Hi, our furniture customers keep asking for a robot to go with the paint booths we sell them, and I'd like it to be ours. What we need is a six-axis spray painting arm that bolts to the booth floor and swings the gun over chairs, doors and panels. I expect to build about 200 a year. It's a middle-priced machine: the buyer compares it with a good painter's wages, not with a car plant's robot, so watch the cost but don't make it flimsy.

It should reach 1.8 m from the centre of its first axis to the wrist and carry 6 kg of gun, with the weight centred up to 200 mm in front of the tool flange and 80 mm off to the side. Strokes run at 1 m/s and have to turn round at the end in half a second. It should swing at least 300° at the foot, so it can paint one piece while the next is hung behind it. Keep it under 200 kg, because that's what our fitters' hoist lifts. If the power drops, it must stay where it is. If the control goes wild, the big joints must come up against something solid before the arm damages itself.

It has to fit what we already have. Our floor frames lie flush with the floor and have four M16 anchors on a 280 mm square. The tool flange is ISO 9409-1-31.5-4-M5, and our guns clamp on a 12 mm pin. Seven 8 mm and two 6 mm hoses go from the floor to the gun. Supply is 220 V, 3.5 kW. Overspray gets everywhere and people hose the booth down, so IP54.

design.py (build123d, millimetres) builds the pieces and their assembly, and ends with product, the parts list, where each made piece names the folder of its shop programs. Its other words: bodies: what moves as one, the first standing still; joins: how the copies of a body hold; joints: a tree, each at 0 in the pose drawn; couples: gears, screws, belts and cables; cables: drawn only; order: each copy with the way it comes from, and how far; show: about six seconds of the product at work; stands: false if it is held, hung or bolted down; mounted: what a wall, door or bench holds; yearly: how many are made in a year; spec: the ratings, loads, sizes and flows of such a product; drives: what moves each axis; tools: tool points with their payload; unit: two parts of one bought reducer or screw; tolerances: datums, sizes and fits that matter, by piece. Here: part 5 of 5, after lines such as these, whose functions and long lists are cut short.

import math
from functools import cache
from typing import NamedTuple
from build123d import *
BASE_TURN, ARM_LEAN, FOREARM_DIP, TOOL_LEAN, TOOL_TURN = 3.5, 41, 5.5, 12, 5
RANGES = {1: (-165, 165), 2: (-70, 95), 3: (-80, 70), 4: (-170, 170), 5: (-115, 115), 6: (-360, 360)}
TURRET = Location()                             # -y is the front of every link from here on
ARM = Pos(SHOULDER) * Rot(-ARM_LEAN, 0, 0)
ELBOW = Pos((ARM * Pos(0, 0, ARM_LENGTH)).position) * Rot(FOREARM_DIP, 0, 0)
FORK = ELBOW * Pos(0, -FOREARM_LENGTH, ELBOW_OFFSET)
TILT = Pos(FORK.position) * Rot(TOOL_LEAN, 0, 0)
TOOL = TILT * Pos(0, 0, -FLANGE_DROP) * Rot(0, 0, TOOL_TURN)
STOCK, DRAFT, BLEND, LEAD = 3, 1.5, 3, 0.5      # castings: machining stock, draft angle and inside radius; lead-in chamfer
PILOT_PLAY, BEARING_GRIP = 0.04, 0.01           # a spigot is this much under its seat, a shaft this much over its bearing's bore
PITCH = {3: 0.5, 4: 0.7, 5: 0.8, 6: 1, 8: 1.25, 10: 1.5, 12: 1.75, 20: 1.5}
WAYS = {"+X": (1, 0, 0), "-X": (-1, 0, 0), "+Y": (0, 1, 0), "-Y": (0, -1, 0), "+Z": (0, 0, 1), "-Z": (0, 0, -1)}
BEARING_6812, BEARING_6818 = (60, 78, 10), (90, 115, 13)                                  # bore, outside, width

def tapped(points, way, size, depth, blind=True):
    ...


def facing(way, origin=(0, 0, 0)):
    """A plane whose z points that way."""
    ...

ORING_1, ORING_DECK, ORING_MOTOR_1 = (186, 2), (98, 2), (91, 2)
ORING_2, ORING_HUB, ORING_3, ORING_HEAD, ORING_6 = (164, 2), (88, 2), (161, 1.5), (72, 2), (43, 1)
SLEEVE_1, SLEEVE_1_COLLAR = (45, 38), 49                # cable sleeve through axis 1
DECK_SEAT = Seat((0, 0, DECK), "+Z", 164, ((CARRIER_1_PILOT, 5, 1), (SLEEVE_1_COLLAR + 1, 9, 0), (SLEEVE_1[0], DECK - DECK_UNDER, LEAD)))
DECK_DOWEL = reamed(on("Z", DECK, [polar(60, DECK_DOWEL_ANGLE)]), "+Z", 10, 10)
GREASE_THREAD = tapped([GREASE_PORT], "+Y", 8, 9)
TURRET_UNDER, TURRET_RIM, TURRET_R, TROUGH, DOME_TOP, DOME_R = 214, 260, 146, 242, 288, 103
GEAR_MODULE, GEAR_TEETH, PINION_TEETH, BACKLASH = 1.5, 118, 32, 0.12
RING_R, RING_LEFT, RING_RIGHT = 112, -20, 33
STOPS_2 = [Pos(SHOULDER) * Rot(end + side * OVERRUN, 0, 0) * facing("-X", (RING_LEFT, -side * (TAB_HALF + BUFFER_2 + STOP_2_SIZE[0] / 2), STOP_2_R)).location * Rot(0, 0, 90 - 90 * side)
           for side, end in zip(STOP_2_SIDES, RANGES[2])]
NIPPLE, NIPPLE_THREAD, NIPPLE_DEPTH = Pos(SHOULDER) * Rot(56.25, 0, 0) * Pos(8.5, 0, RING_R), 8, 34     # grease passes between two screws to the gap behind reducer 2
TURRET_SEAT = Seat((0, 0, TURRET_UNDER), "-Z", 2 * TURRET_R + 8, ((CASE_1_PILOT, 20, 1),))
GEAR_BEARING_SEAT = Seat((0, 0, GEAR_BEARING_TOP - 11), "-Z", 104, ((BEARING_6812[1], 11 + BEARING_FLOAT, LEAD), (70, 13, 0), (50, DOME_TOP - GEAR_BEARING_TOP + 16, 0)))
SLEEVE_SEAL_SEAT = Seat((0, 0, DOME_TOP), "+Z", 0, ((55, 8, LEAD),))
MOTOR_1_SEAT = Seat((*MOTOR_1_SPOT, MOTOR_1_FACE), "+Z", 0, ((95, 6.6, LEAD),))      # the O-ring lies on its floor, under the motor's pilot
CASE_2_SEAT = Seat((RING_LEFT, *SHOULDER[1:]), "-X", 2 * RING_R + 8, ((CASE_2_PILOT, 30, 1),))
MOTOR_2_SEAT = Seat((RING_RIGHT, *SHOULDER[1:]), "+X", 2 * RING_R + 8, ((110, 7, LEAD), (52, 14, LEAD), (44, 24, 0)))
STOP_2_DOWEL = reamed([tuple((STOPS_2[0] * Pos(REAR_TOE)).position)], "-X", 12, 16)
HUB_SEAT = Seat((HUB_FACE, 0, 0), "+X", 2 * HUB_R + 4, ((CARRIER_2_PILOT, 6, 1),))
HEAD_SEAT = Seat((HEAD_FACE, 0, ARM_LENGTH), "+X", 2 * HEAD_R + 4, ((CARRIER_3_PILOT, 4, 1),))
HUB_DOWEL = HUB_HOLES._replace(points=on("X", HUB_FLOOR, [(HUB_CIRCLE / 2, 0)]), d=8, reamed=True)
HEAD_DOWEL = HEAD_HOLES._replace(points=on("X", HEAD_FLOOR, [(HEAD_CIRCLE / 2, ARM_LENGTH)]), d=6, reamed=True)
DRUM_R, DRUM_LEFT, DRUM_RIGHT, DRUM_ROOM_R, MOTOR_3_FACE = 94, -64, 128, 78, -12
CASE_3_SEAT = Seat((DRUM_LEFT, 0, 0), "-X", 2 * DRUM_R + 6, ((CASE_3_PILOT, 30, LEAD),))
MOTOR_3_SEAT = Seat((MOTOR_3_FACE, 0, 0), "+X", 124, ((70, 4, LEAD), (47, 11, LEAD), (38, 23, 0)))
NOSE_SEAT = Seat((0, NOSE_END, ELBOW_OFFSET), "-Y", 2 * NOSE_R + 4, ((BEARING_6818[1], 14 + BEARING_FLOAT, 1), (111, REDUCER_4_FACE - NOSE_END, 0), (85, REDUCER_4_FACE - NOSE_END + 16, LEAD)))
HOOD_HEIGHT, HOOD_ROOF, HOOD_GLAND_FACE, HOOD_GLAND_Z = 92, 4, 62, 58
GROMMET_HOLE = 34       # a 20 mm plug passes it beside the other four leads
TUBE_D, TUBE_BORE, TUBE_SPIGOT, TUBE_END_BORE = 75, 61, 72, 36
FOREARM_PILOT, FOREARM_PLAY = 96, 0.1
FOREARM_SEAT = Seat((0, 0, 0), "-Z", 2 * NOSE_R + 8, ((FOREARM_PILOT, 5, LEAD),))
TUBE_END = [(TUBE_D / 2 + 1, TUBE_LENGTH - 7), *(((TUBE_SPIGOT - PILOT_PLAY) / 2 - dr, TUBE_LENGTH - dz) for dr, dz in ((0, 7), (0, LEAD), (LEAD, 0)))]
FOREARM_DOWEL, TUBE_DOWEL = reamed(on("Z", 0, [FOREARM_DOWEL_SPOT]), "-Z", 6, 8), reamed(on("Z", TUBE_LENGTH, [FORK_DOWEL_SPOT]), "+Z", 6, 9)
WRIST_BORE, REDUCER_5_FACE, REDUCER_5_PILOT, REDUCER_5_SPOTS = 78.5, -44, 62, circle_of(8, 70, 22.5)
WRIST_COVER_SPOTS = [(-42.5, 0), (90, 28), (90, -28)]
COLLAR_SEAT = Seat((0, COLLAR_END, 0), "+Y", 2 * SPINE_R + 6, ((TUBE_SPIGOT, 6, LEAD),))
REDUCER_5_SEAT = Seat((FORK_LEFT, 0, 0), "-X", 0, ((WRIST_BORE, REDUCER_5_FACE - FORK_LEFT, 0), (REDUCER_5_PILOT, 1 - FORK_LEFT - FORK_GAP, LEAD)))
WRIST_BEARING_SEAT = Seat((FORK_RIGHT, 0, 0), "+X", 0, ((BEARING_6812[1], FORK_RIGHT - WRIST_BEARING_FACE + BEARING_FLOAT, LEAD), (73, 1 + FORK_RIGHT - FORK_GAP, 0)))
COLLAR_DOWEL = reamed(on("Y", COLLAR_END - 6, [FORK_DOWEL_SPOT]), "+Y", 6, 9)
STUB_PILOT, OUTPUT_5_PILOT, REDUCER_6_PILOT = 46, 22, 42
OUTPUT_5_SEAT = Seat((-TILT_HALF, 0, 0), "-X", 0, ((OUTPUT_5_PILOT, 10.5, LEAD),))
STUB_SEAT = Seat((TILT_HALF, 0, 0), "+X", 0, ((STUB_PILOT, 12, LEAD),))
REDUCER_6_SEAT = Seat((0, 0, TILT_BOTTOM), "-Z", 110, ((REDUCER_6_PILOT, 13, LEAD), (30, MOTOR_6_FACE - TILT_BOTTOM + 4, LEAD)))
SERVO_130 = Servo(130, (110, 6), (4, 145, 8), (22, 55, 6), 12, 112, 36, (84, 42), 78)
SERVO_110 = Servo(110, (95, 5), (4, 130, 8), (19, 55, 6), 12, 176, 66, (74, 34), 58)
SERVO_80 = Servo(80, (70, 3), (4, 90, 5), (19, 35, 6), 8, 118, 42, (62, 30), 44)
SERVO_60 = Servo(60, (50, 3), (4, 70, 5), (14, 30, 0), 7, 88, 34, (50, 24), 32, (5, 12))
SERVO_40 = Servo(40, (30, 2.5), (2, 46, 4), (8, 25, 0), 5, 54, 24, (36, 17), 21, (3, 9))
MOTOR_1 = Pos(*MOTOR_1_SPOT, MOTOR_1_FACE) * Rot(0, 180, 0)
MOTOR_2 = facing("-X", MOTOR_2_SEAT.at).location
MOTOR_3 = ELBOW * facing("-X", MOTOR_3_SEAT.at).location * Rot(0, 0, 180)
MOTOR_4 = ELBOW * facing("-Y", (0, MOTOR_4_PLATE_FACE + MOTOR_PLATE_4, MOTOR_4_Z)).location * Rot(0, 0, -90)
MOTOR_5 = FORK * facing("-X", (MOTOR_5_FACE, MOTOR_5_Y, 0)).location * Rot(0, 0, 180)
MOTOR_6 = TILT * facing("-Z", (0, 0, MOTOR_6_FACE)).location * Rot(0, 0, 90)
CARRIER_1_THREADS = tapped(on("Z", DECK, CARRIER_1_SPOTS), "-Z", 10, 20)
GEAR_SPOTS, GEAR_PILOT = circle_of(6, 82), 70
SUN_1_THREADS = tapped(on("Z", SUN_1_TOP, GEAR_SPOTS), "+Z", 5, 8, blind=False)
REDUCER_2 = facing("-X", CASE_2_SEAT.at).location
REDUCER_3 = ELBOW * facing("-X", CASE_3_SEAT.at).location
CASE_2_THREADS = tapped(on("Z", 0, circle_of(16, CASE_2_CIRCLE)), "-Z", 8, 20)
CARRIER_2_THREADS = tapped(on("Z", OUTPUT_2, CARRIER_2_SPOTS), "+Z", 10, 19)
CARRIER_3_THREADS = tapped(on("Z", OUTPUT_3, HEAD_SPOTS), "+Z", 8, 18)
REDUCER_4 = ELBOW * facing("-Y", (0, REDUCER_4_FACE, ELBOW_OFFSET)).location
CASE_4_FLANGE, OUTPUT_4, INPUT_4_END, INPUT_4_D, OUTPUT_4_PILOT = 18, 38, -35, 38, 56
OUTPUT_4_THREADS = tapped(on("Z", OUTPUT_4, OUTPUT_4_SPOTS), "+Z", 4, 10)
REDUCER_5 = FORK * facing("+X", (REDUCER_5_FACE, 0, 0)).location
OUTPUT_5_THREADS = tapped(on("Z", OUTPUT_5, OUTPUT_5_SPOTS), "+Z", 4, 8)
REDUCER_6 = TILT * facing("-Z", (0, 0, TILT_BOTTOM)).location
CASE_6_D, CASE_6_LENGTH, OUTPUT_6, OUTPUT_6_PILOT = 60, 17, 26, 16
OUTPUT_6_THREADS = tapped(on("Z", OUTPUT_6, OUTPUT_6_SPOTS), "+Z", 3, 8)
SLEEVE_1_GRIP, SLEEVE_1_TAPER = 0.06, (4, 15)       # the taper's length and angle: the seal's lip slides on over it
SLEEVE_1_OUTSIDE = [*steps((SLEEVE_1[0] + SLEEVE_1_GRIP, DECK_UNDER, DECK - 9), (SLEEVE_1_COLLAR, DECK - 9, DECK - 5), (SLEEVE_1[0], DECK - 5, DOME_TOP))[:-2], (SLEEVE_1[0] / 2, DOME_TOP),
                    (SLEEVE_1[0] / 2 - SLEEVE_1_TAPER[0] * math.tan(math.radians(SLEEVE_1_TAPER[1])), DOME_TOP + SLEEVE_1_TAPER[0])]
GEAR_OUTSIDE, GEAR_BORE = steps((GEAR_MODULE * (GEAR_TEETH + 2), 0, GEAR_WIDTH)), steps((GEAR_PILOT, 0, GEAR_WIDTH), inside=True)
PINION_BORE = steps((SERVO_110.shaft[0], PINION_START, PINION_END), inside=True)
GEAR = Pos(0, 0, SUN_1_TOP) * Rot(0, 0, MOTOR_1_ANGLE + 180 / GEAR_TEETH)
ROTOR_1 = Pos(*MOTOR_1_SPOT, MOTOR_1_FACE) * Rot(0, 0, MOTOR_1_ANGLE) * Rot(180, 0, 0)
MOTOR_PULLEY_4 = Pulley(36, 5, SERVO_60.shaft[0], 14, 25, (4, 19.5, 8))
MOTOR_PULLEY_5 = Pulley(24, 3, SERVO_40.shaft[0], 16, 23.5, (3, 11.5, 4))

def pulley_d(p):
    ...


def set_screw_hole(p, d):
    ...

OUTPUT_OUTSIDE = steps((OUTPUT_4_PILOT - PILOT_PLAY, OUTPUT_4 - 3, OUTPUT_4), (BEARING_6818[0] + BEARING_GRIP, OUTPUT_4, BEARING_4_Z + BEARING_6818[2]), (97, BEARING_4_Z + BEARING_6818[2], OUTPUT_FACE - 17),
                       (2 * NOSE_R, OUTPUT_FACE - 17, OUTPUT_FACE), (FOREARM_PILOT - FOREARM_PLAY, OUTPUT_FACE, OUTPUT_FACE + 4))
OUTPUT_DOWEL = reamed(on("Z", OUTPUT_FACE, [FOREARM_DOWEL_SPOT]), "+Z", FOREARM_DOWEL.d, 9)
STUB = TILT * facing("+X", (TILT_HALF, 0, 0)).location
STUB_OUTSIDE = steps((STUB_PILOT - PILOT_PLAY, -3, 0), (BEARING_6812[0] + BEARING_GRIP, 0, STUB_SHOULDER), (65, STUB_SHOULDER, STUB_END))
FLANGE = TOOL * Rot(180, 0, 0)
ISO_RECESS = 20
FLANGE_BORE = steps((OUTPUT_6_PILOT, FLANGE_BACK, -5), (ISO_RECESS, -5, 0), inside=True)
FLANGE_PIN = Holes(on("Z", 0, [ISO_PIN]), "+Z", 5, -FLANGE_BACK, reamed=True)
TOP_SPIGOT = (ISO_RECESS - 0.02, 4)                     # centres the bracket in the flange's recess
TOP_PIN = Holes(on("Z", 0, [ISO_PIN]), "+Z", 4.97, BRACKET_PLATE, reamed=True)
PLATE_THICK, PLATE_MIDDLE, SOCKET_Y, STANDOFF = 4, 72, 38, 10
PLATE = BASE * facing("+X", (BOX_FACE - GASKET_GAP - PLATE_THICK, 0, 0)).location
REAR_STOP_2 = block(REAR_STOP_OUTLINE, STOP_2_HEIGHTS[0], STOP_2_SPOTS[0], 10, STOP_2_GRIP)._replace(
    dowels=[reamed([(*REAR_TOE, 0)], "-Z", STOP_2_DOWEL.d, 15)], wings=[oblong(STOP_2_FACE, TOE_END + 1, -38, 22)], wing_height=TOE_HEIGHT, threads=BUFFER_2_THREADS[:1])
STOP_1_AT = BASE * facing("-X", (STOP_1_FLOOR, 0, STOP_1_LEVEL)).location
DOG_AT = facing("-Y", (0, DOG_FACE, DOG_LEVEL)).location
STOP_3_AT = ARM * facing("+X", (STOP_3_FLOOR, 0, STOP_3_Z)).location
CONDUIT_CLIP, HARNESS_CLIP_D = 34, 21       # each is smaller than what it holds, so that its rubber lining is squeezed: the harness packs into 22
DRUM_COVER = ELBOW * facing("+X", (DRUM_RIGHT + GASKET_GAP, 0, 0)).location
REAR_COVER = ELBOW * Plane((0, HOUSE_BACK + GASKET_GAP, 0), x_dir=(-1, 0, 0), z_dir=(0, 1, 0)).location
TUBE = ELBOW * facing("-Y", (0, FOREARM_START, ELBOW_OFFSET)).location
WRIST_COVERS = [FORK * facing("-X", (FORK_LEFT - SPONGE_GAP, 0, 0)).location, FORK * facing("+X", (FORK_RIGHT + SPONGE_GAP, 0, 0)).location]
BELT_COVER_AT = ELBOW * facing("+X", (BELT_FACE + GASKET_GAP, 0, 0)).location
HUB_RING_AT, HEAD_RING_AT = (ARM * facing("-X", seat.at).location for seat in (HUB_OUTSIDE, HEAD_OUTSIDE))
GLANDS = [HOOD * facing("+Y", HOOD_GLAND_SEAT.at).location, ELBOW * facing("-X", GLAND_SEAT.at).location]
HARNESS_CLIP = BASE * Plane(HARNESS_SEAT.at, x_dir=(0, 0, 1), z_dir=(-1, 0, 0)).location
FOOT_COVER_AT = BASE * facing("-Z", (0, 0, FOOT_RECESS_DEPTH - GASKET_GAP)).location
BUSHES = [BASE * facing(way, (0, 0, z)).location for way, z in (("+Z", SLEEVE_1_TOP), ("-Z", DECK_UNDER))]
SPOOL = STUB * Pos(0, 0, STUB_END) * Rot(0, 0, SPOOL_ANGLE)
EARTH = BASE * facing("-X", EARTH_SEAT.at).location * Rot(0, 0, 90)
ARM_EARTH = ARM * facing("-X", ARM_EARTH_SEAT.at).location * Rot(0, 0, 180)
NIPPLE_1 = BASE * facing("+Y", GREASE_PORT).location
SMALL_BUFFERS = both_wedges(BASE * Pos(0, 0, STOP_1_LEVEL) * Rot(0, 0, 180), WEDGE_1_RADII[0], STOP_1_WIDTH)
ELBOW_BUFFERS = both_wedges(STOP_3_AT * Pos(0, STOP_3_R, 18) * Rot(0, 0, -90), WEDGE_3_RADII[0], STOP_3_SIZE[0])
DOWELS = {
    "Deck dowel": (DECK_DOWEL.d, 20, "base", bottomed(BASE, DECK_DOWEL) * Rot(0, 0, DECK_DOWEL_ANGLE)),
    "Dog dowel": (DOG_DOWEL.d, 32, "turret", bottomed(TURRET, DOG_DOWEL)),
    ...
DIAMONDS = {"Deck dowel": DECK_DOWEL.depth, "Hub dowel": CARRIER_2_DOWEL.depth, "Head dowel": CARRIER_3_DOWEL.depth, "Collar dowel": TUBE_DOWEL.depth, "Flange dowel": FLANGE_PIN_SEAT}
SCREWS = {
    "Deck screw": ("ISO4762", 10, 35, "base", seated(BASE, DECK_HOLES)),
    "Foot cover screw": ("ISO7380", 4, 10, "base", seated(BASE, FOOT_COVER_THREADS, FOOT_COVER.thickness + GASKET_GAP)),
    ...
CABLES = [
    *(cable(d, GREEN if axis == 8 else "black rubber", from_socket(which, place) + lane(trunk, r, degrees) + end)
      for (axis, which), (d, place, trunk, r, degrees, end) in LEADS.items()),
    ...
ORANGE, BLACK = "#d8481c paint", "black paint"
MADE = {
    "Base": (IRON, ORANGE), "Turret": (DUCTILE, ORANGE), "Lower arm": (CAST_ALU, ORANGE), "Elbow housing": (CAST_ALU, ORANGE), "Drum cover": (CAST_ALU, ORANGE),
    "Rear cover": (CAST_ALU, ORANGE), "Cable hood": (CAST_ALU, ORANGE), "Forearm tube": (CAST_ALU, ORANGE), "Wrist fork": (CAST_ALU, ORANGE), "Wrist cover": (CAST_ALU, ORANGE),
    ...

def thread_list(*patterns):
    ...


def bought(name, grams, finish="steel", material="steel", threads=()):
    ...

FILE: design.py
def servo(piece, name, m, grams):
    end = thread_list(tapped([(0, 0, m.shaft[1])], "+Z", *m.end))
    return {f"{piece} stator": bought(name, grams * 0.58, BLACK), f"{piece} rotor": bought(name, grams * 0.2, threads=end), f"{piece} brake": bought(name, grams * 0.18, BLACK),
            f"{piece} encoder": bought(name, grams * 0.04, "black plastic", "PA6-GF30")}


# Reducer 2 is the compact build with a tapped case. On all six the hidden lengths and screw circles yield to the supplier's drawing
RV_1, RV_2, RV_3 = "hollow cycloidal reducer RV-50C 32.54:1, 490 N m", "compact cycloidal reducer size 80 121:1, 784 N m", "cycloidal reducer RV-40E 121:1, 412 N m"
SW_4, SW_5, SW_6 = (f"strain wave reducer size {size} {ratio}:1 with crossed roller bearing" for size, ratio in ((25, 80), (17, 100), (14, 80)))
BOUGHT = {
    **servo("Motor 1", "AC servo motor 110 frame 1.5 kW 4.8 N m with 24 V brake 8 N m, oil seal and 17-bit absolute encoder that reads its PTC thermal protector", SERVO_110, 7800),
    **servo("Motor 2", "AC servo motor 130 frame 1.5 kW 7.2 N m with 24 V brake 13.7 N m and 17-bit absolute encoder that reads its PTC thermal protector", SERVO_130, 8200),
    **servo("Motor 3", "AC servo motor 80 frame 750 W 2.4 N m with 24 V brake 3.2 N m and 17-bit absolute encoder that reads its PTC thermal protector", SERVO_80, 3500),
    **servo("Motor 4", "AC servo motor 60 frame 400 W 1.27 N m with 24 V brake 1.5 N m and 17-bit absolute encoder that reads its PTC thermal protector", SERVO_60, 1700),
    **servo("Wrist motor", "AC servo motor 40 frame 100 W 0.32 N m with 24 V brake 0.32 N m and 17-bit absolute encoder that reads its PTC thermal protector, with two flat high-flex leads 600 V", SERVO_40, 600),
    "Reducer 1 case": bought(RV_1, 6000), "Reducer 1 carrier": bought(RV_1, 7900, threads=thread_list(CARRIER_1_THREADS)), "Reducer 1 sun gear": bought(RV_1, 700, threads=thread_list(SUN_1_THREADS)),
    "Reducer 2 case": bought(RV_2, 5600, ORANGE, threads=thread_list(CASE_2_THREADS)), "Reducer 2 carrier": bought(RV_2, 7200, threads=thread_list(CARRIER_2_THREADS)),
    "Reducer 2 input gear": bought(RV_2, 350), "Reducer 3 case": bought(RV_3, 4500, ORANGE), "Reducer 3 carrier": bought(RV_3, 4600, threads=thread_list(CARRIER_3_THREADS)),
    "Reducer 3 input gear": bought(RV_3, 220), "Reducer 4 case": bought(SW_4, 650), "Reducer 4 output": bought(SW_4, 550, threads=thread_list(OUTPUT_4_THREADS)),
    "Reducer 4 wave generator": bought(SW_4, 400), "Reducer 5 case": bought(SW_5, 330), "Reducer 5 output": bought(SW_5, 170, threads=thread_list(OUTPUT_5_THREADS)),
    "Reducer 5 wave generator": bought(SW_5, 100), "Reducer 6 case": bought(SW_6, 220, ORANGE), "Reducer 6 output": bought(SW_6, 160, ORANGE, threads=thread_list(OUTPUT_6_THREADS)),
    "Reducer 6 wave generator": bought(SW_6, 50),
    "Thin bearing inner": bought("ball bearing 6812-2RS C3 60x78x10", 50), "Thin bearing outer": bought("ball bearing 6812-2RS C3 60x78x10", 55),
    "Forearm bearing inner": bought("ball bearing 6818-2RS C3 90x115x13", 130), "Forearm bearing outer": bought("ball bearing 6818-2RS C3 90x115x13", 150),
    "Sleeve seal": bought("radial shaft seal 45x55x7 FKM", 11, "black rubber", "rubber FKM"), "Input seal 2": bought("radial shaft seal 35x52x7 FKM", 13, "black rubber", "rubber FKM"),
    "Input seal 3": bought("radial shaft seal 30x47x7 FKM", 11, "black rubber", "rubber FKM"), "Input seal 6": bought("radial shaft seal 15x30x7 FKM", 6, "black rubber", "rubber FKM"),
    **{f"{name} O-ring": {"bought": f"ORING {bore}x{cord}", "material": "rubber NBR"} for name, (bore, cord) in
       (("Reducer 1", ORING_1), ("Deck", ORING_DECK), ("Motor 1", ORING_MOTOR_1), ("Reducer 2", ORING_2), ("Reducer 3", ORING_3), ("Hub", ORING_HUB), ("Head", ORING_HEAD), ("Reducer 6", ORING_6))},
    "Sealing washer": bought("sealing ring DIN 7603 A 6x10x1", 0.5, "copper", "copper"), "Cover spacer": bought("spacer ring 3.2x4.5x1", 0.06, "brass", "brass"),
    "Motor 4 pulley": bought("timing pulley HTD 5M 36 teeth, flanged", 85, "aluminium", "aluminium", thread_list(set_screw_hole(MOTOR_PULLEY_4, pulley_d(MOTOR_PULLEY_4)))),
    "Motor 5 pulley": bought("timing pulley HTD 3M 24 teeth, flanged", 12, "aluminium", "aluminium", thread_list(set_screw_hole(MOTOR_PULLEY_5, 16))),
    "Axis 4 belt": bought("toothed belt HTD 355-5M-9, 5 mm pitch, glass cord", 13, "black rubber", "rubber CR"),
    "Axis 5 belt": bought("toothed belt HTD 345-3M-6, 3 mm pitch, glass cord", 5, "black rubber", "rubber CR"),
    "Power socket": bought("heavy-duty bulkhead socket size 16B, 72 poles 250 V 10 A and earth, keyed", 200, "grey paint", "aluminium"),
    "Encoder socket": bought("heavy-duty bulkhead socket size 10B, 42 poles, screened, keyed", 150, "grey paint", "aluminium"),
    "Standoff": bought("hexagon standoff M3x10 male-female", 2, "brass", "brass", [*thread_list(tapped([(0, 0, STANDOFF)], "+Z", 3, 6)),
                                                                                {"male": True, "d": 3, "pitch": 0.5, "from": [0, 0, 0], "to": [0, 0, -PLATE_THICK]}]),
    "Earth lug": bought("ring terminal M5 for 2.5 mm2 earth wire", 1.2, "tin", "copper"),
    "Conduit gland": bought("flanged conduit fitting AD34.5", 45, "black plastic", "PA6"), "Conduit clip": bought(f"rubber-lined pipe clip DIN 3016 {CONDUIT_CLIP} mm", 30, "zinc steel"),
    "Harness clip": bought(f"rubber-lined pipe clip DIN 3016 {HARNESS_CLIP_D} mm", 20, "zinc steel"), "Tray insert": {"bought": "INSERT M3x4"},
    "Hood insert": bought("slit multi-hole sealing insert 30 mm, 9 holes", 5, "black rubber", "rubber NBR"), "Elbow insert": bought("slit multi-hole sealing insert 30 mm, 9 holes", 5, "black rubber", "rubber NBR"),
    **{f"Wrist {lead} {half}": bought(f"wire-to-wire connector pair, 3 mm pitch, {poles} poles, 600 V 5 A, keyed and latched", 2, "black plastic", "PA6")
       for lead, poles in (("power", 6), ("encoder", 8)) for half in ("socket", "plug")},
    "Root plug": bought("screw plug DIN 906 M20x1.5", 20, ORANGE, "steel", [{"male": True, "d": 20, "pitch": PITCH[20], "from": [0, 0, 0], "to": [0, 0, -10]}]),
    "Collar washer": {"bought": "ISO7089 M8"},
    "Grommet": bought(f"slit multi-hole cable grommet {GROMMET_HOLE}x{HOOD_ROOF}, 5 holes", 9, "black rubber", "rubber NBR"), "End washer": bought("shaft end washer 6.4x26x2", 8),
    **{name: bought(f"grease nipple DIN 71412 A M{d}x{PITCH[d]}", d / 2, "brass", "steel", [{"male": True, "d": d, "pitch": PITCH[d], "from": [0, 0, 0], "to": [0, 0, -5]}])
       for name, d in (("Grease nipple", 6), ("Base nipple", GREASE_THREAD.d))},
    **{name: bought(f"diamond locating pin {d} m6/g6 x {length}, hardened", round(d * d * length * 0.005, 1)) if name in DIAMONDS else {"bought": f"ISO2338 {d}x{length}"}
       for name, (d, length, *_) in DOWELS.items()},
    **{name: bought("dowel pin ISO 8734 {}x{}, hardened".format(*DOWELS[name]), 28) for name in ("Dog dowel", "Stop dowel")},      # these two take a blow
}
PAINTED_SCREWS = ("Head screw", "Hub screw", "Reducer 3 screw", "Axis 3 dog screw", "Forearm screw", "Arm plug", "Elbow plug")


def one(*names):
    return [f"{name}-1" for name in names]


def several(name, count):
    return [f"{name}-{k + 1}" for k in range(count)]


def every(name):
    return several(name, len(SCREWS[name][4]))


def motor(piece, k=1):
    return [f"{piece} {part}-{k}" for part in ("stator", "brake", "encoder")]


def where(frame, point=(0, 0, 0)):
    return [round(v, 3) for v in (frame * Pos(point)).position]


def toward(frame, way):
    return [round(v, 6) for v in (frame * Pos(WAYS.get(way, way))).position - frame.position]


SPACERS = several("Cover spacer", 2 * len(WRIST_COVER_SPOTS))
WRIST_PAIRS = [[f"Wrist {lead} {half}-{k}" for half in ("socket", "plug")] for k in (1, 2) for lead in ("power", "encoder")]
BODIES = {
    "base": one("Base", "Axis 1 sleeve", "Reducer 1 carrier"),
    "turret": one("Turret", "Reducer 1 case", "Reducer 1 O-ring", "Thin bearing outer", "Sleeve seal", "Axis 1 dog", "Cable hood", "Hood gasket", "Grommet", "Conduit gland", "Hood insert", "Grease nipple",
                  "Reducer 2 case", "Reducer 2 O-ring", "Input seal 2", "Axis 2 stop", "Large buffer", "Motor 1 O-ring") + motor("Motor 1") + motor("Motor 2") + ["Axis 2 rear stop-1", "Large buffer-2"],
    "centre gear": one("Centre gear", "Reducer 1 sun gear", "Thin bearing inner"),
    "rotor 1": one("Motor 1 rotor", "Pinion", "End washer"),
    "lower arm": one("Lower arm", "Reducer 2 carrier", "Hub O-ring", "Reducer 3 carrier", "Head O-ring", "Hub ring", "Head ring", "Axis 3 stop", "Elbow buffer", "Conduit clip")
                 + ["Conduit clip-2", "Elbow buffer-2", "Earth lug-2"],
    "rotor 2": one("Motor 2 rotor", "Reducer 2 input gear", "Sealing washer"),
    "elbow": one("Elbow housing", "Reducer 3 case", "Reducer 3 O-ring", "Input seal 3", "Drum cover", "Drum gasket", "Axis 3 dog", "Reducer 4 case", "Motor 4 plate", "Axis 4 belt", "Rear cover",
                 "Rear gasket", "Forearm bearing outer", "Elbow insert", "Belt cover", "Belt gasket") + motor("Motor 3") + motor("Motor 4") + ["Conduit gland-2", "Axis 3 dog-2"],
    "rotor 3": one("Motor 3 rotor", "Reducer 3 input gear") + ["Sealing washer-2"],
    "input 4": one("Reducer 4 wave generator", "Axis 4 pulley"),
    "rotor 4": one("Motor 4 rotor", "Motor 4 pulley"),
    "forearm": one("Forearm tube", "Reducer 4 output", "Forearm bearing inner", "Output flange", "Axis 4 sleeve", "Wrist fork", "Lead tray", "Lead clamp", "Wrist cover", "Wrist gasket", "Reducer 5 case",
                   "Motor 5 plate", "Axis 5 belt") + motor("Wrist motor") + ["Wrist cover-2", "Wrist gasket-2", "Thin bearing outer-2", "Earth lug-3", "Earth lug-4", "Ribbon grip-2", *SPACERS]
               + several("Tray insert", 2) + several("Collar washer", 4) + several("Root plug", 4) + [half for pair in WRIST_PAIRS for half in pair],
    "input 5": one("Reducer 5 wave generator", "Axis 5 pulley"),
    "rotor 5": one("Wrist motor rotor", "Motor 5 pulley"),
    "tilt body": one("Tilt body", "Tilt cap", "Stub shaft", "Reducer 5 output", "Reducer 6 case", "Reducer 6 O-ring", "Input seal 6", "Lead spool", "Ribbon grip") + motor("Wrist motor", 2)
                 + ["Thin bearing inner-2", "Earth lug-5"],
    "rotor 6": ["Wrist motor rotor-2", "Reducer 6 wave generator-1"],
    "flange": one("Tool flange", "Reducer 6 output", "Bracket top", "Bracket post", "Bracket guard", "Gun plate", "Gun pin"),
}
for name, (*_, link, places) in SCREWS.items():
    BODIES[link] += every(name)
for name, (*_, link, place) in DOWELS.items():
    BODIES[link] += one(name)

POSE = {1: -90 - BASE_TURN, 2: -ARM_LEAN, 3: ARM_LEAN + FOREARM_DIP, 4: 0, 5: 90 + TOOL_LEAN - FOREARM_DIP, 6: TOOL_TURN}


def hinge(name, on_link, moves, frame, way, axis=None, point=(0, 0, 0)):
    joint = {"name": name, "type": "hinge", "on": on_link, "moves": moves, "at": where(frame, point), "axis": toward(frame, way)}
    return {**joint, "range": [end - POSE[axis] for end in RANGES[axis]]} if axis else joint


def put(copies, frame=TURRET, way="+Z", travel=40):
    return {"put": [c if c[0] == "@" or c[-2] == "-" else f"{c}-1" for c in ([copies] if isinstance(copies, str) else copies)], "from": toward(frame, way), "travel": travel}


def drive_in(name, travel=0):
    return {"put": every(name), "from": toward(SCREWS[name][4][0], "+Z"), "travel": travel or SCREWS[name][2] + 15}


def pin_in(name, travel=40):
    return put(name, DOWELS[name][3], travel=travel)


def group(name, first, *steps):
    return {"group": name, "steps": [{"put": put(first)["put"]}, *steps]}


def whole_motor(piece, k=1):
    return motor(piece, k) + [f"{piece} rotor-{k}"]


# The belts are looped over their pulleys with the motor plates slid in, not wound, and the grommet is folded into its hole
# Belt 4 goes in on the motor's pulley, and is slipped over the reducer's through the window
# The input gears of reducers 2 and 3 are listed with their reducers; a fitter puts them on the motor shafts first
# The plugs of motor 6 and the earth braid are fed out through the stub shaft before that motor is lowered; they are wound on the spool before the tray goes over it
# The harness is made on a bench and drawn in from the connector window, plug by plug, the largest first; its clips are then put round it, and the covers go on
# The reducers are filled with grease last, reducer 1 from below until it shows at the turret's plug; then the axes are zeroed on their notches and pin holes
ORDER = [
    # axis 1, built on the bench
    group("reducer 1", ["Reducer 1 case", "Reducer 1 carrier", "Reducer 1 sun gear"], put("Centre gear"), drive_in("Centre gear screw with thread lock"), put(["Thin bearing inner", "Thin bearing outer"]),
          put("Reducer 1 O-ring", travel=70)),
    group("turret", "Turret", drive_in("Trough plug"), put("@reducer 1", way="-Z", travel=80), drive_in("Reducer 1 screw")),
    group("stop 1", "Axis 1 stop", *(put(f"Small buffer-{k}", place, "+Y") for k, place in enumerate(SMALL_BUFFERS, 1))),
    group("foot", "Base", put("Axis 1 sleeve", travel=100), put("Sleeve bush-2", BUSHES[1], travel=150), put("@stop 1", STOP_1_AT), drive_in("Axis 1 stop screw"), put("Deck O-ring", travel=80),
          pin_in("Deck dowel", 80), put("@turret", travel=160), drive_in("Deck screw", 170), put("Sleeve seal"), put("Sleeve bush-1"), put("Base nipple", NIPPLE_1),
          put("Foot gasket", FOOT_COVER_AT), put("Foot cover", FOOT_COVER_AT), drive_in("Foot cover screw")),
    {"put": ["@foot"]},
    pin_in("Dog dowel"), put("Axis 1 dog", DOG_AT), drive_in("Axis 1 dog screw"),
    group("motor 1", whole_motor("Motor 1"), put("Pinion", ROTOR_1, travel=60), put("End washer", ROTOR_1), drive_in("Pinion screw with thread lock")),
    put("Motor 1 O-ring"), put("@motor 1", travel=90), drive_in("Motor 1 screw", 260), drive_in("Turret plug"),
    # axis 2
    group("reducer 2", ["Reducer 2 case", "Reducer 2 carrier", "Reducer 2 input gear"], put("Reducer 2 O-ring", REDUCER_2, "-Z", 60), put("Hub O-ring", REDUCER_2), pin_in("Hub dowel")),
    put("@reducer 2", REDUCER_2, travel=70), drive_in("Reducer 2 screw", 80), put("Input seal 2", MOTOR_2, "-Z"), put(whole_motor("Motor 2"), MOTOR_2, "-Z", 80), drive_in("Motor 2 screw", 170),
    put("Sealing washer-1", MOTOR_2), drive_in("Input gear 2 screw with thread lock", 80), put("Grease nipple", NIPPLE),
    group("stop 2 back", "Axis 2 rear stop", put("Large buffer-1", STOPS_2[0], "+X"), drive_in("Rear buffer screw")),
    group("stop 2 front", "Axis 2 stop", put("Large buffer-2", STOPS_2[1], "+X"), drive_in("Front buffer screw")),
    pin_in("Stop dowel"), put("@stop 2 back", STOPS_2[0], travel=70), put("@stop 2 front", STOPS_2[1], travel=70), drive_in("Axis 2 stop screw"),
    group("stop 3", "Axis 3 stop", *(put(f"Elbow buffer-{k}", place, "+Y") for k, place in enumerate(ELBOW_BUFFERS, 1))),
    group("lower arm", "Lower arm", put("@stop 3", STOP_3_AT), drive_in("Axis 3 stop screw")),
    put("@lower arm", ARM, "-X", 60), put("Hub ring", HUB_RING_AT, travel=120), drive_in("Hub screw", 130),
    # axes 3 and 4, built on the bench
    group("reducer 3", ["Reducer 3 case", "Reducer 3 carrier", "Reducer 3 input gear"], put("Reducer 3 O-ring", REDUCER_3, "-Z", 60), put("Head O-ring", REDUCER_3), pin_in("Head dowel")),
    group("reducer 4", ["Reducer 4 case", "Reducer 4 output", "Reducer 4 wave generator"], put("Axis 4 pulley", REDUCER_4, "-Z"), drive_in("Pulley 4 set screw with thread lock", 50)),
    group("motor 4", whole_motor("Motor 4"), put("Motor 4 plate", MOTOR_4), drive_in("Motor 4 screw", 150), put("Motor 4 pulley", MOTOR_4), drive_in("Motor pulley 4 set screw with thread lock", 50)),
    group("output flange", "Output flange", put(["Forearm bearing inner", "Forearm bearing outer"], REDUCER_4, "-Z"), pin_in("Forearm dowel")),
    group("elbow", "Elbow housing", put("@reducer 3", REDUCER_3, travel=70), drive_in("Reducer 3 screw", 70), drive_in("Drum plug", 170), put("Input seal 3", MOTOR_3, "-Z", 170), put(whole_motor("Motor 3"), MOTOR_3, "-Z", 190),
          drive_in("Motor 3 screw", 210), put("Sealing washer-2", MOTOR_3), drive_in("Input gear 3 screw with thread lock", 90),
          put("@reducer 4", REDUCER_4, travel=110), drive_in("Reducer 4 screw", 80), put("@motor 4", MOTOR_4, "-Z", 170), {"put": ["Axis 4 belt-1"], "in_place": "wound"},
          drive_in("Motor plate 4 screw", 160), put("Elbow plug", ELBOW, "-Y"),
          put("@output flange", REDUCER_4, travel=60), drive_in("Output flange screw", 60), put("Axis 4 sleeve", REDUCER_4, travel=130), drive_in("Sleeve 4 screw", 40),
          put(several("Axis 3 dog", 2), ELBOW, "-X", 30), drive_in("Axis 3 dog screw"), drive_in("Pad screw")),
    put("@elbow", ARM, "+X", 60), put("Head ring", HEAD_RING_AT, travel=90), drive_in("Head screw", 90), drive_in("Arm plug", 60), put("Forearm tube", TUBE), drive_in("Forearm screw"),
    # the wrist; the stub shaft's screws are tightened with its bearing in the fork, so that it centres itself in its pilot's play
    pin_in("Collar dowel"), put("Wrist fork", TUBE), put(several("Collar washer", 4), FORK, "-Y", 300), drive_in("Collar screw", 300), put(several("Root plug", 4), FORK, "-Y", 150),
    put("Tilt body", FORK, "-Y", 120),
    group("reducer 5", ["Reducer 5 case", "Reducer 5 output", "Reducer 5 wave generator"], put("Axis 5 pulley", REDUCER_5, "-Z"), drive_in("Pulley 5 set screw with thread lock", 50)),
    group("stub shaft", "Stub shaft", put(["Thin bearing inner-2", "Thin bearing outer-2"], STUB, "-Z")),
    put("@reducer 5", REDUCER_5, "-Z", 50), drive_in("Reducer 5 screw"), drive_in("Tilt screw", 100), put("@stub shaft", STUB), drive_in("Stub screw"),
    group("motor 5", whole_motor("Wrist motor"), put("Motor 5 plate", MOTOR_5), drive_in("Motor 5 screw", 110), put("Motor 5 pulley", MOTOR_5), drive_in("Motor pulley 5 set screw with thread lock", 40)),
    put("@motor 5", MOTOR_5, travel=130), {"put": ["Axis 5 belt-1"], "in_place": "wound"}, drive_in("Motor plate 5 screw", 40),
    put("Input seal 6", REDUCER_6), put(whole_motor("Wrist motor", 2), TILT, travel=130), drive_in("Motor 6 screw", 120),
    put("Earth lug-5", TILT), drive_in("Tilt earth screw"), put("Tilt cap", TILT), drive_in("Cap screw"),
    put("Reducer 6 wave generator", REDUCER_6), drive_in("Wave generator screw with thread lock"),
    group("reducer 6", ["Reducer 6 case", "Reducer 6 output"], put("Reducer 6 O-ring", REDUCER_6, "-Z")), put("@reducer 6", REDUCER_6), drive_in("Reducer 6 screw"),
    put("Tool flange", FLANGE), drive_in("Tool flange screw"),
    # the harness, and the covers
    group("spool", "Lead spool", put("Ribbon grip-1", SPOOL, "-Z")), put("@spool", SPOOL), drive_in("Spool screw"),
    group("tray", "Lead tray", put(several("Tray insert", 2), FORK, "-X")), put("@tray", FORK, "+X"), drive_in("Tray screw"), put("Ribbon grip-2", FORK, "+X"),
    put(["Earth lug-3", "Earth lug-4"], FORK, "+X"), drive_in("Fork earth screw"), *(put(pair, FORK, "+X") for pair in WRIST_PAIRS), put("Lead clamp", FORK, "+X"), drive_in("Lead clamp screw"),
    put("Earth lug-2", ARM_EARTH, travel=80), drive_in("Arm earth screw", 90), put(several("Conduit clip", 2), ARM, "-X", 90), drive_in("Clip screw", 80),
    put("Earth lug", EARTH, travel=110), drive_in("Earth screw", 110), put("Harness clip", HARNESS_CLIP, travel=110), drive_in("Harness clip screw", 110),
    group("connectors", "Connector plate", put(["Power socket", "Encoder socket"], PLATE, "-Z"), drive_in("Socket screw", 40), put(several("Standoff", 4), PLATE),
          put("Battery board", PLATE), drive_in("Board screw"), put("Plate gasket", PLATE)),
    put("@connectors", PLATE, "-Z"), drive_in("Connector plate screw"),
    group("hood", "Cable hood", {"put": ["Grommet-1"], "in_place": "opened"}, put("Conduit gland", GLANDS[0]), drive_in("Hood gland screw"), put("Hood insert", GLANDS[0])),
    put("Hood gasket"), put("@hood", travel=60), drive_in("Hood screw", 90),
    put("Conduit gland-2", GLANDS[1]), drive_in("Elbow gland screw", 40), put("Elbow insert", GLANDS[1]),
    put("Drum gasket", DRUM_COVER, travel=70), put("Drum cover", DRUM_COVER, travel=70), drive_in("Drum cover screw", 95),
    put("Rear gasket", REAR_COVER), put("Rear cover", REAR_COVER), drive_in("Rear cover screw", 60),
    put("Belt gasket", BELT_COVER_AT), put("Belt cover", BELT_COVER_AT), drive_in("Belt cover screw"),
    put("Wrist gasket-1", WRIST_COVERS[0]), put(SPACERS[:3], WRIST_COVERS[0]), put("Wrist cover-1", WRIST_COVERS[0]), drive_in("Left cover screw"),
    put("Wrist gasket-2", WRIST_COVERS[1]), put(SPACERS[3:], WRIST_COVERS[1]), put("Wrist cover-2", WRIST_COVERS[1]), drive_in("Right cover screw"),
    # the gun bracket
    group("gun plate", "Gun plate", put("Gun pin", TOOL, "-X"), drive_in("Gun pin screw")),
    group("bracket", "Bracket post", put("Bracket top", TOOL), drive_in("Post screw"), pin_in("Flange dowel"), put("@gun plate", TOOL, "-X"), drive_in("Gun plate screw")),
    put("@bracket", FLANGE), drive_in("Bracket screw", 220), put("Bracket guard", TOOL, "+X", 60), drive_in("Front guard screw"), drive_in("Back guard screw"),
]


def held(at, size, position=0):
    return {"at": [round(v, 3) for v in at], "size": size, **({"position": position} if position else {})}


def on_face(seat, r, depth=0):
    return [round(v, 3) for v in facing(seat.way, seat.at).from_local_coords((r, 0, -depth))]


def in_bore(seat, k):
    """A point on the skin of a seat's step k."""
    top, (d, depth, _) = seat.steps[k - 1][1] if k else 0, seat.steps[k]
    return on_face(seat, d / 2, top + min((depth - top) / 2 + LEAD, 4))


def bore(seat, k, size, position=0):
    return held(in_bore(seat, k), size, position)


def land(outline, d, size, position=0):
    """The land of that diameter on a turned piece."""
    levels = [z for r, z in outline if abs(2 * r - d) < 1e-6]
    return held((0, d / 2, (levels[0] + levels[1]) / 2), size, position)


def pin_hole(holes, position):
    return held(facing(holes.way, holes.points[0]).from_local_coords((holes.d / 2, 0, -holes.depth / 2)), "H7", position)


# Every pilot, bearing seat and seal bore, with the zone of those that must be in line with another or hold a centre distance. Those over 100 are milled, not bored
MILLED, ONE_SET_UP, IN_LINE, FAR_OFF, CLOCKING = [0, 0.05], 0.03, 0.05, 0.065, 0.08

CLOSE_SEATS = {
    "Base": ([on_face(DECK_SEAT, 70), in_bore(DECK_SEAT, 0)], [bore(DECK_SEAT, 0, "H7"), bore(DECK_SEAT, 2, "H7", IN_LINE), pin_hole(DECK_DOWEL, CLOCKING)]),
    "Turret": ([on_face(TURRET_SEAT, 120), in_bore(TURRET_SEAT, 0)],
               [bore(TURRET_SEAT, 0, MILLED), bore(GEAR_BEARING_SEAT, 0, "H7", IN_LINE), bore(SLEEVE_SEAL_SEAT, 0, "H8", 2 * IN_LINE), bore(MOTOR_1_SEAT, 0, "H7", 2 * IN_LINE),
                bore(CASE_2_SEAT, 0, MILLED, FAR_OFF), bore(MOTOR_2_SEAT, 0, MILLED, FAR_OFF), bore(MOTOR_2_SEAT, 1, "H8", FAR_OFF), pin_hole(STOP_2_DOWEL, CLOCKING)]),
    "Lower arm": ([on_face(HUB_SEAT, 85), in_bore(HUB_SEAT, 0)], [bore(HUB_SEAT, 0, MILLED), bore(HEAD_SEAT, 0, MILLED), pin_hole(HUB_DOWEL, CLOCKING), pin_hole(HEAD_DOWEL, CLOCKING)]),
    "Elbow housing": ([on_face(CASE_3_SEAT, 87), in_bore(CASE_3_SEAT, 0)],
                      [bore(CASE_3_SEAT, 0, MILLED), bore(MOTOR_3_SEAT, 0, "H7", IN_LINE), bore(MOTOR_3_SEAT, 1, "H8", IN_LINE), bore(NOSE_SEAT, 0, MILLED, FAR_OFF), bore(NOSE_SEAT, 2, "H7", FAR_OFF)]),
    "Forearm tube": ([on_face(FOREARM_SEAT, 55), in_bore(FOREARM_SEAT, 0)],
                     [bore(FOREARM_SEAT, 0, "H8"), land(TUBE_END, TUBE_SPIGOT - PILOT_PLAY, "h7", FAR_OFF), pin_hole(FOREARM_DOWEL, CLOCKING), pin_hole(TUBE_DOWEL, IN_LINE)]),
    "Wrist fork": ([(REDUCER_5_FACE, 35, 0), in_bore(REDUCER_5_SEAT, 1)],
                   [bore(REDUCER_5_SEAT, 1, "H7"), bore(WRIST_BEARING_SEAT, 0, "H7", ONE_SET_UP), bore(COLLAR_SEAT, 0, "H7", IN_LINE), pin_hole(COLLAR_DOWEL, IN_LINE)]),
    "Tilt body": ([on_face(OUTPUT_5_SEAT, 28), in_bore(OUTPUT_5_SEAT, 0)],
                  [bore(OUTPUT_5_SEAT, 0, "H7"), bore(STUB_SEAT, 0, "H7", ONE_SET_UP), bore(REDUCER_6_SEAT, 0, "H7", IN_LINE), bore(REDUCER_6_SEAT, 1, "H7", IN_LINE)]),
    "Output flange": ([(40, 0, OUTPUT_4), land(OUTPUT_OUTSIDE, OUTPUT_4_PILOT - PILOT_PLAY, "h7")["at"]],
                      [land(OUTPUT_OUTSIDE, OUTPUT_4_PILOT - PILOT_PLAY, "h7"), land(OUTPUT_OUTSIDE, BEARING_6818[0] + BEARING_GRIP, "js6", ONE_SET_UP),
                       land(OUTPUT_OUTSIDE, FOREARM_PILOT - FOREARM_PLAY, "h8"), pin_hole(OUTPUT_DOWEL, IN_LINE)]),
    "Stub shaft": ([(0, 26, 0), land(STUB_OUTSIDE, STUB_PILOT - PILOT_PLAY, "h7")["at"]],
                   [land(STUB_OUTSIDE, STUB_PILOT - PILOT_PLAY, "h7"), land(STUB_OUTSIDE, BEARING_6812[0] + BEARING_GRIP, "js6", ONE_SET_UP)]),
    "Axis 1 sleeve": ([], [land(SLEEVE_1_OUTSIDE, SLEEVE_1[0] + SLEEVE_1_GRIP, "js6"), land(SLEEVE_1_OUTSIDE, SLEEVE_1[0], "h9")]),
    "Axis 2 rear stop": ([], [pin_hole(REAR_STOP_2.dowels[0], CLOCKING)]),
    "Centre gear": ([], [land(GEAR_BORE, GEAR_PILOT, "H7")]),
    "Pinion": ([], [land(PINION_BORE, SERVO_110.shaft[0], "H7")]),
    "Tool flange": ([], [land(FLANGE_BORE, OUTPUT_6_PILOT, "H7"), land(FLANGE_BORE, ISO_RECESS, "H7"), pin_hole(FLANGE_PIN, IN_LINE)]),
    "Bracket top": ([], [held((0, TOP_SPIGOT[0] / 2, TOP_SPIGOT[1] / 2), "h7"), pin_hole(TOP_PIN, IN_LINE)]),
}

RATIO_1, RATIO_RV, RATIO_4, RATIO_5, RATIO_6 = 32.54, 121, 80, 100, 80
product = {
    "name": "Six-axis spray painting robot arm",
    "yearly": 200,
    "pieces": {
        **{name: {"folder": name.lower().replace(" ", "_"), "material": material, "finish": finish} for name, (material, finish) in MADE.items()},
        **BOUGHT,
        **{name: {"bought": f"{standard} M{size}x{length}", "finish": ORANGE if name in PAINTED_SCREWS else "blackened steel"} for name, (standard, size, length, *_) in SCREWS.items()},
    },
    "bodies": BODIES,
    "joins": [
        ["Axis 1 sleeve-1", "Base-1", "press"], ["Sleeve seal-1", "Turret-1", "press"], ["Input seal 2-1", "Turret-1", "press"], ["Input seal 3-1", "Elbow housing-1", "press"],
        ["Input seal 6-1", "Tilt body-1", "press"],
        ["Thin bearing inner-1", "Reducer 1 sun gear-1", "press"], ["Thin bearing inner-2", "Stub shaft-1", "press"], ["Forearm bearing inner-1", "Output flange-1", "press"],
        ["Grommet-1", "Cable hood-1", "press"], ["Hood insert-1", "Conduit gland-1", "press"], ["Elbow insert-1", "Conduit gland-2", "press"],
        ["Deck dowel-1", "Base-1", "press"], ["Hub dowel-1", "Reducer 2 carrier-1", "press"], ["Head dowel-1", "Reducer 3 carrier-1", "press"], ["Flange dowel-1", "Bracket top-1", "press"],
        ["Collar dowel-1", "Forearm tube-1", "press"], ["Ribbon grip-1", "Lead spool-1", "press"], ["Ribbon grip-2", "Lead tray-1", "press"],
        *([copy, holder, "press"] for name, holder in (("Sleeve bush", "Axis 1 sleeve-1"), ("Tray insert", "Lead tray-1")) for copy in several(name, 2)),
        *([socket, "Lead tray-1", "snap"] for socket, _ in WRIST_PAIRS),
        *([f"{buffer}-{k}", stop, "glue"] for k in (1, 2) for buffer, stop in (("Small buffer", "Axis 1 stop-1"), ("Elbow buffer", "Axis 3 stop-1"))),
        ["Large buffer-1", "Axis 2 rear stop-1", "glue"], ["Large buffer-2", "Axis 2 stop-1", "glue"],
    ],
    "joints": [
        hinge("axis 1", "base", "turret", TURRET, "+Z", 1, (0, 0, TURRET_UNDER - 22)), hinge("axis 2", "turret", "lower arm", ARM, "+X", 2, (RING_LEFT - 10, 0, 0)),
        hinge("axis 3", "lower arm", "elbow", ELBOW, "+X", 3, (DRUM_LEFT - 10, 0, 0)), hinge("axis 4", "elbow", "forearm", REDUCER_4, "+Z", 4, (0, 0, OUTPUT_4)),
        hinge("axis 5", "forearm", "tilt body", FORK, "+X", 5), hinge("axis 6", "tilt body", "flange", REDUCER_6, "-Z", 6, (0, 0, 12)),
        hinge("centre gear", "turret", "centre gear", GEAR, "+Z"), hinge("rotor 1", "turret", "rotor 1", MOTOR_1, "-Z"), hinge("rotor 2", "turret", "rotor 2", MOTOR_2, "-Z"),
        hinge("rotor 3", "elbow", "rotor 3", MOTOR_3, "-Z"), hinge("input 4", "elbow", "input 4", REDUCER_4, "+Z"), hinge("rotor 4", "elbow", "rotor 4", MOTOR_4, "+Z"),
        hinge("input 5", "forearm", "input 5", REDUCER_5, "+Z"), hinge("rotor 5", "forearm", "rotor 5", MOTOR_5, "-Z"), hinge("rotor 6", "tilt body", "rotor 6", MOTOR_6, "-Z"),
    ],
    "couples": [
        {"follows": "centre gear", "drive": "axis 1", "ratio": -RATIO_1, "between": ["Reducer 1 sun gear-1", "Reducer 1 carrier-1"], "unit": True},
        {"follows": "rotor 1", "drive": "centre gear", "ratio": -GEAR_TEETH / PINION_TEETH, "between": ["Pinion-1", "Centre gear-1"]},
        {"follows": "rotor 2", "drive": "axis 2", "ratio": RATIO_RV, "between": ["Reducer 2 input gear-1", "Reducer 2 carrier-1"], "unit": True},
        {"follows": "rotor 3", "drive": "axis 3", "ratio": -RATIO_RV, "between": ["Reducer 3 input gear-1", "Reducer 3 carrier-1"], "unit": True},
        {"follows": "input 4", "drive": "axis 4", "ratio": -RATIO_4, "between": ["Reducer 4 wave generator-1", "Reducer 4 output-1"], "unit": True},
        {"follows": "rotor 4", "drive": "input 4", "between": ["Motor 4 pulley-1", "Axis 4 pulley-1"], "belt": "Axis 4 belt-1"},
        {"follows": "input 5", "drive": "axis 5", "ratio": -RATIO_5, "between": ["Reducer 5 wave generator-1", "Reducer 5 output-1"], "unit": True},
        {"follows": "rotor 5", "drive": "input 5", "between": ["Motor 5 pulley-1", "Axis 5 pulley-1"], "belt": "Axis 5 belt-1"},
        {"follows": "rotor 6", "drive": "axis 6", "ratio": -RATIO_6, "between": ["Reducer 6 wave generator-1", "Reducer 6 output-1"], "unit": True},
    ],
    # Rated: the lesser of motor x ratio x 0.8 (strain wave 0.75) and the reducer's rating. Peak: the reducer's limit for starting and stopping, or three times the motor's
    "drives": [
        {"joint": "axis 1", "by": ["Motor 1 stator-1", "Motor 1 rotor-1"], "rated": 460, "peak": 1225, "speed": 150, "brake": True},
        {"joint": "axis 2", "by": ["Motor 2 stator-1", "Motor 2 rotor-1"], "rated": 690, "peak": 1960, "speed": 145, "brake": True},
        {"joint": "axis 3", "by": ["Motor 3 stator-1", "Motor 3 rotor-1"], "rated": 230, "peak": 690, "speed": 145, "brake": True},
        {"joint": "axis 4", "by": ["Motor 4 stator-1", "Motor 4 rotor-1"], "rated": 63, "peak": 137, "speed": 225, "brake": True},
        {"joint": "axis 5", "by": ["Wrist motor stator-1", "Wrist motor rotor-1"], "rated": 24, "peak": 54, "speed": 225, "brake": True},
        {"joint": "axis 6", "by": ["Wrist motor stator-2", "Wrist motor rotor-2"], "rated": 7.8, "peak": 23, "speed": 360, "brake": True},
    ],
    "tools": [{"on": "Tool flange-1", "at": where(TOOL), "payload_kg": 6}],
    "tolerances": {name: {"general": "ISO 2768-mK", "features": features, **({"datums": [list(at) for at in datums]} if datums else {})} for name, (datums, features) in CLOSE_SEATS.items()},
    "cables": CABLES,
    "order": ORDER,
    "show": [
        {"move": {"axis 1": 0, "axis 2": 40, "axis 3": -40, "axis 4": 0, "axis 5": -96, "axis 6": 85}, "seconds": 1.3},
        {"move": {"axis 1": 28, "axis 2": 50, "axis 3": -51, "axis 4": -85, "axis 5": -68, "axis 6": 0}, "seconds": 0.9},
        {"move": {"axis 1": -28, "axis 2": 50, "axis 3": -51, "axis 4": -85, "axis 5": -124, "axis 6": 0}, "seconds": 1.1},
        {"move": {"axis 1": -28, "axis 2": 53, "axis 3": -42, "axis 4": -65, "axis 5": -126, "axis 6": 20}, "seconds": 0.5},
        {"move": {"axis 1": 28, "axis 2": 53, "axis 3": -42, "axis 4": -115, "axis 5": -66, "axis 6": -30}, "seconds": 1.1},
        {"move": {"axis 1": 0, "axis 2": 0, "axis 3": 0, "axis 4": 0, "axis 5": 0, "axis 6": 0}, "seconds": 1.3},
    ],
    "stands": False,
    "mounted": ["Base-1"],
    "spec": {"grams": 166000, "volts": 220, "watts": 3500, "ip": 54},
}
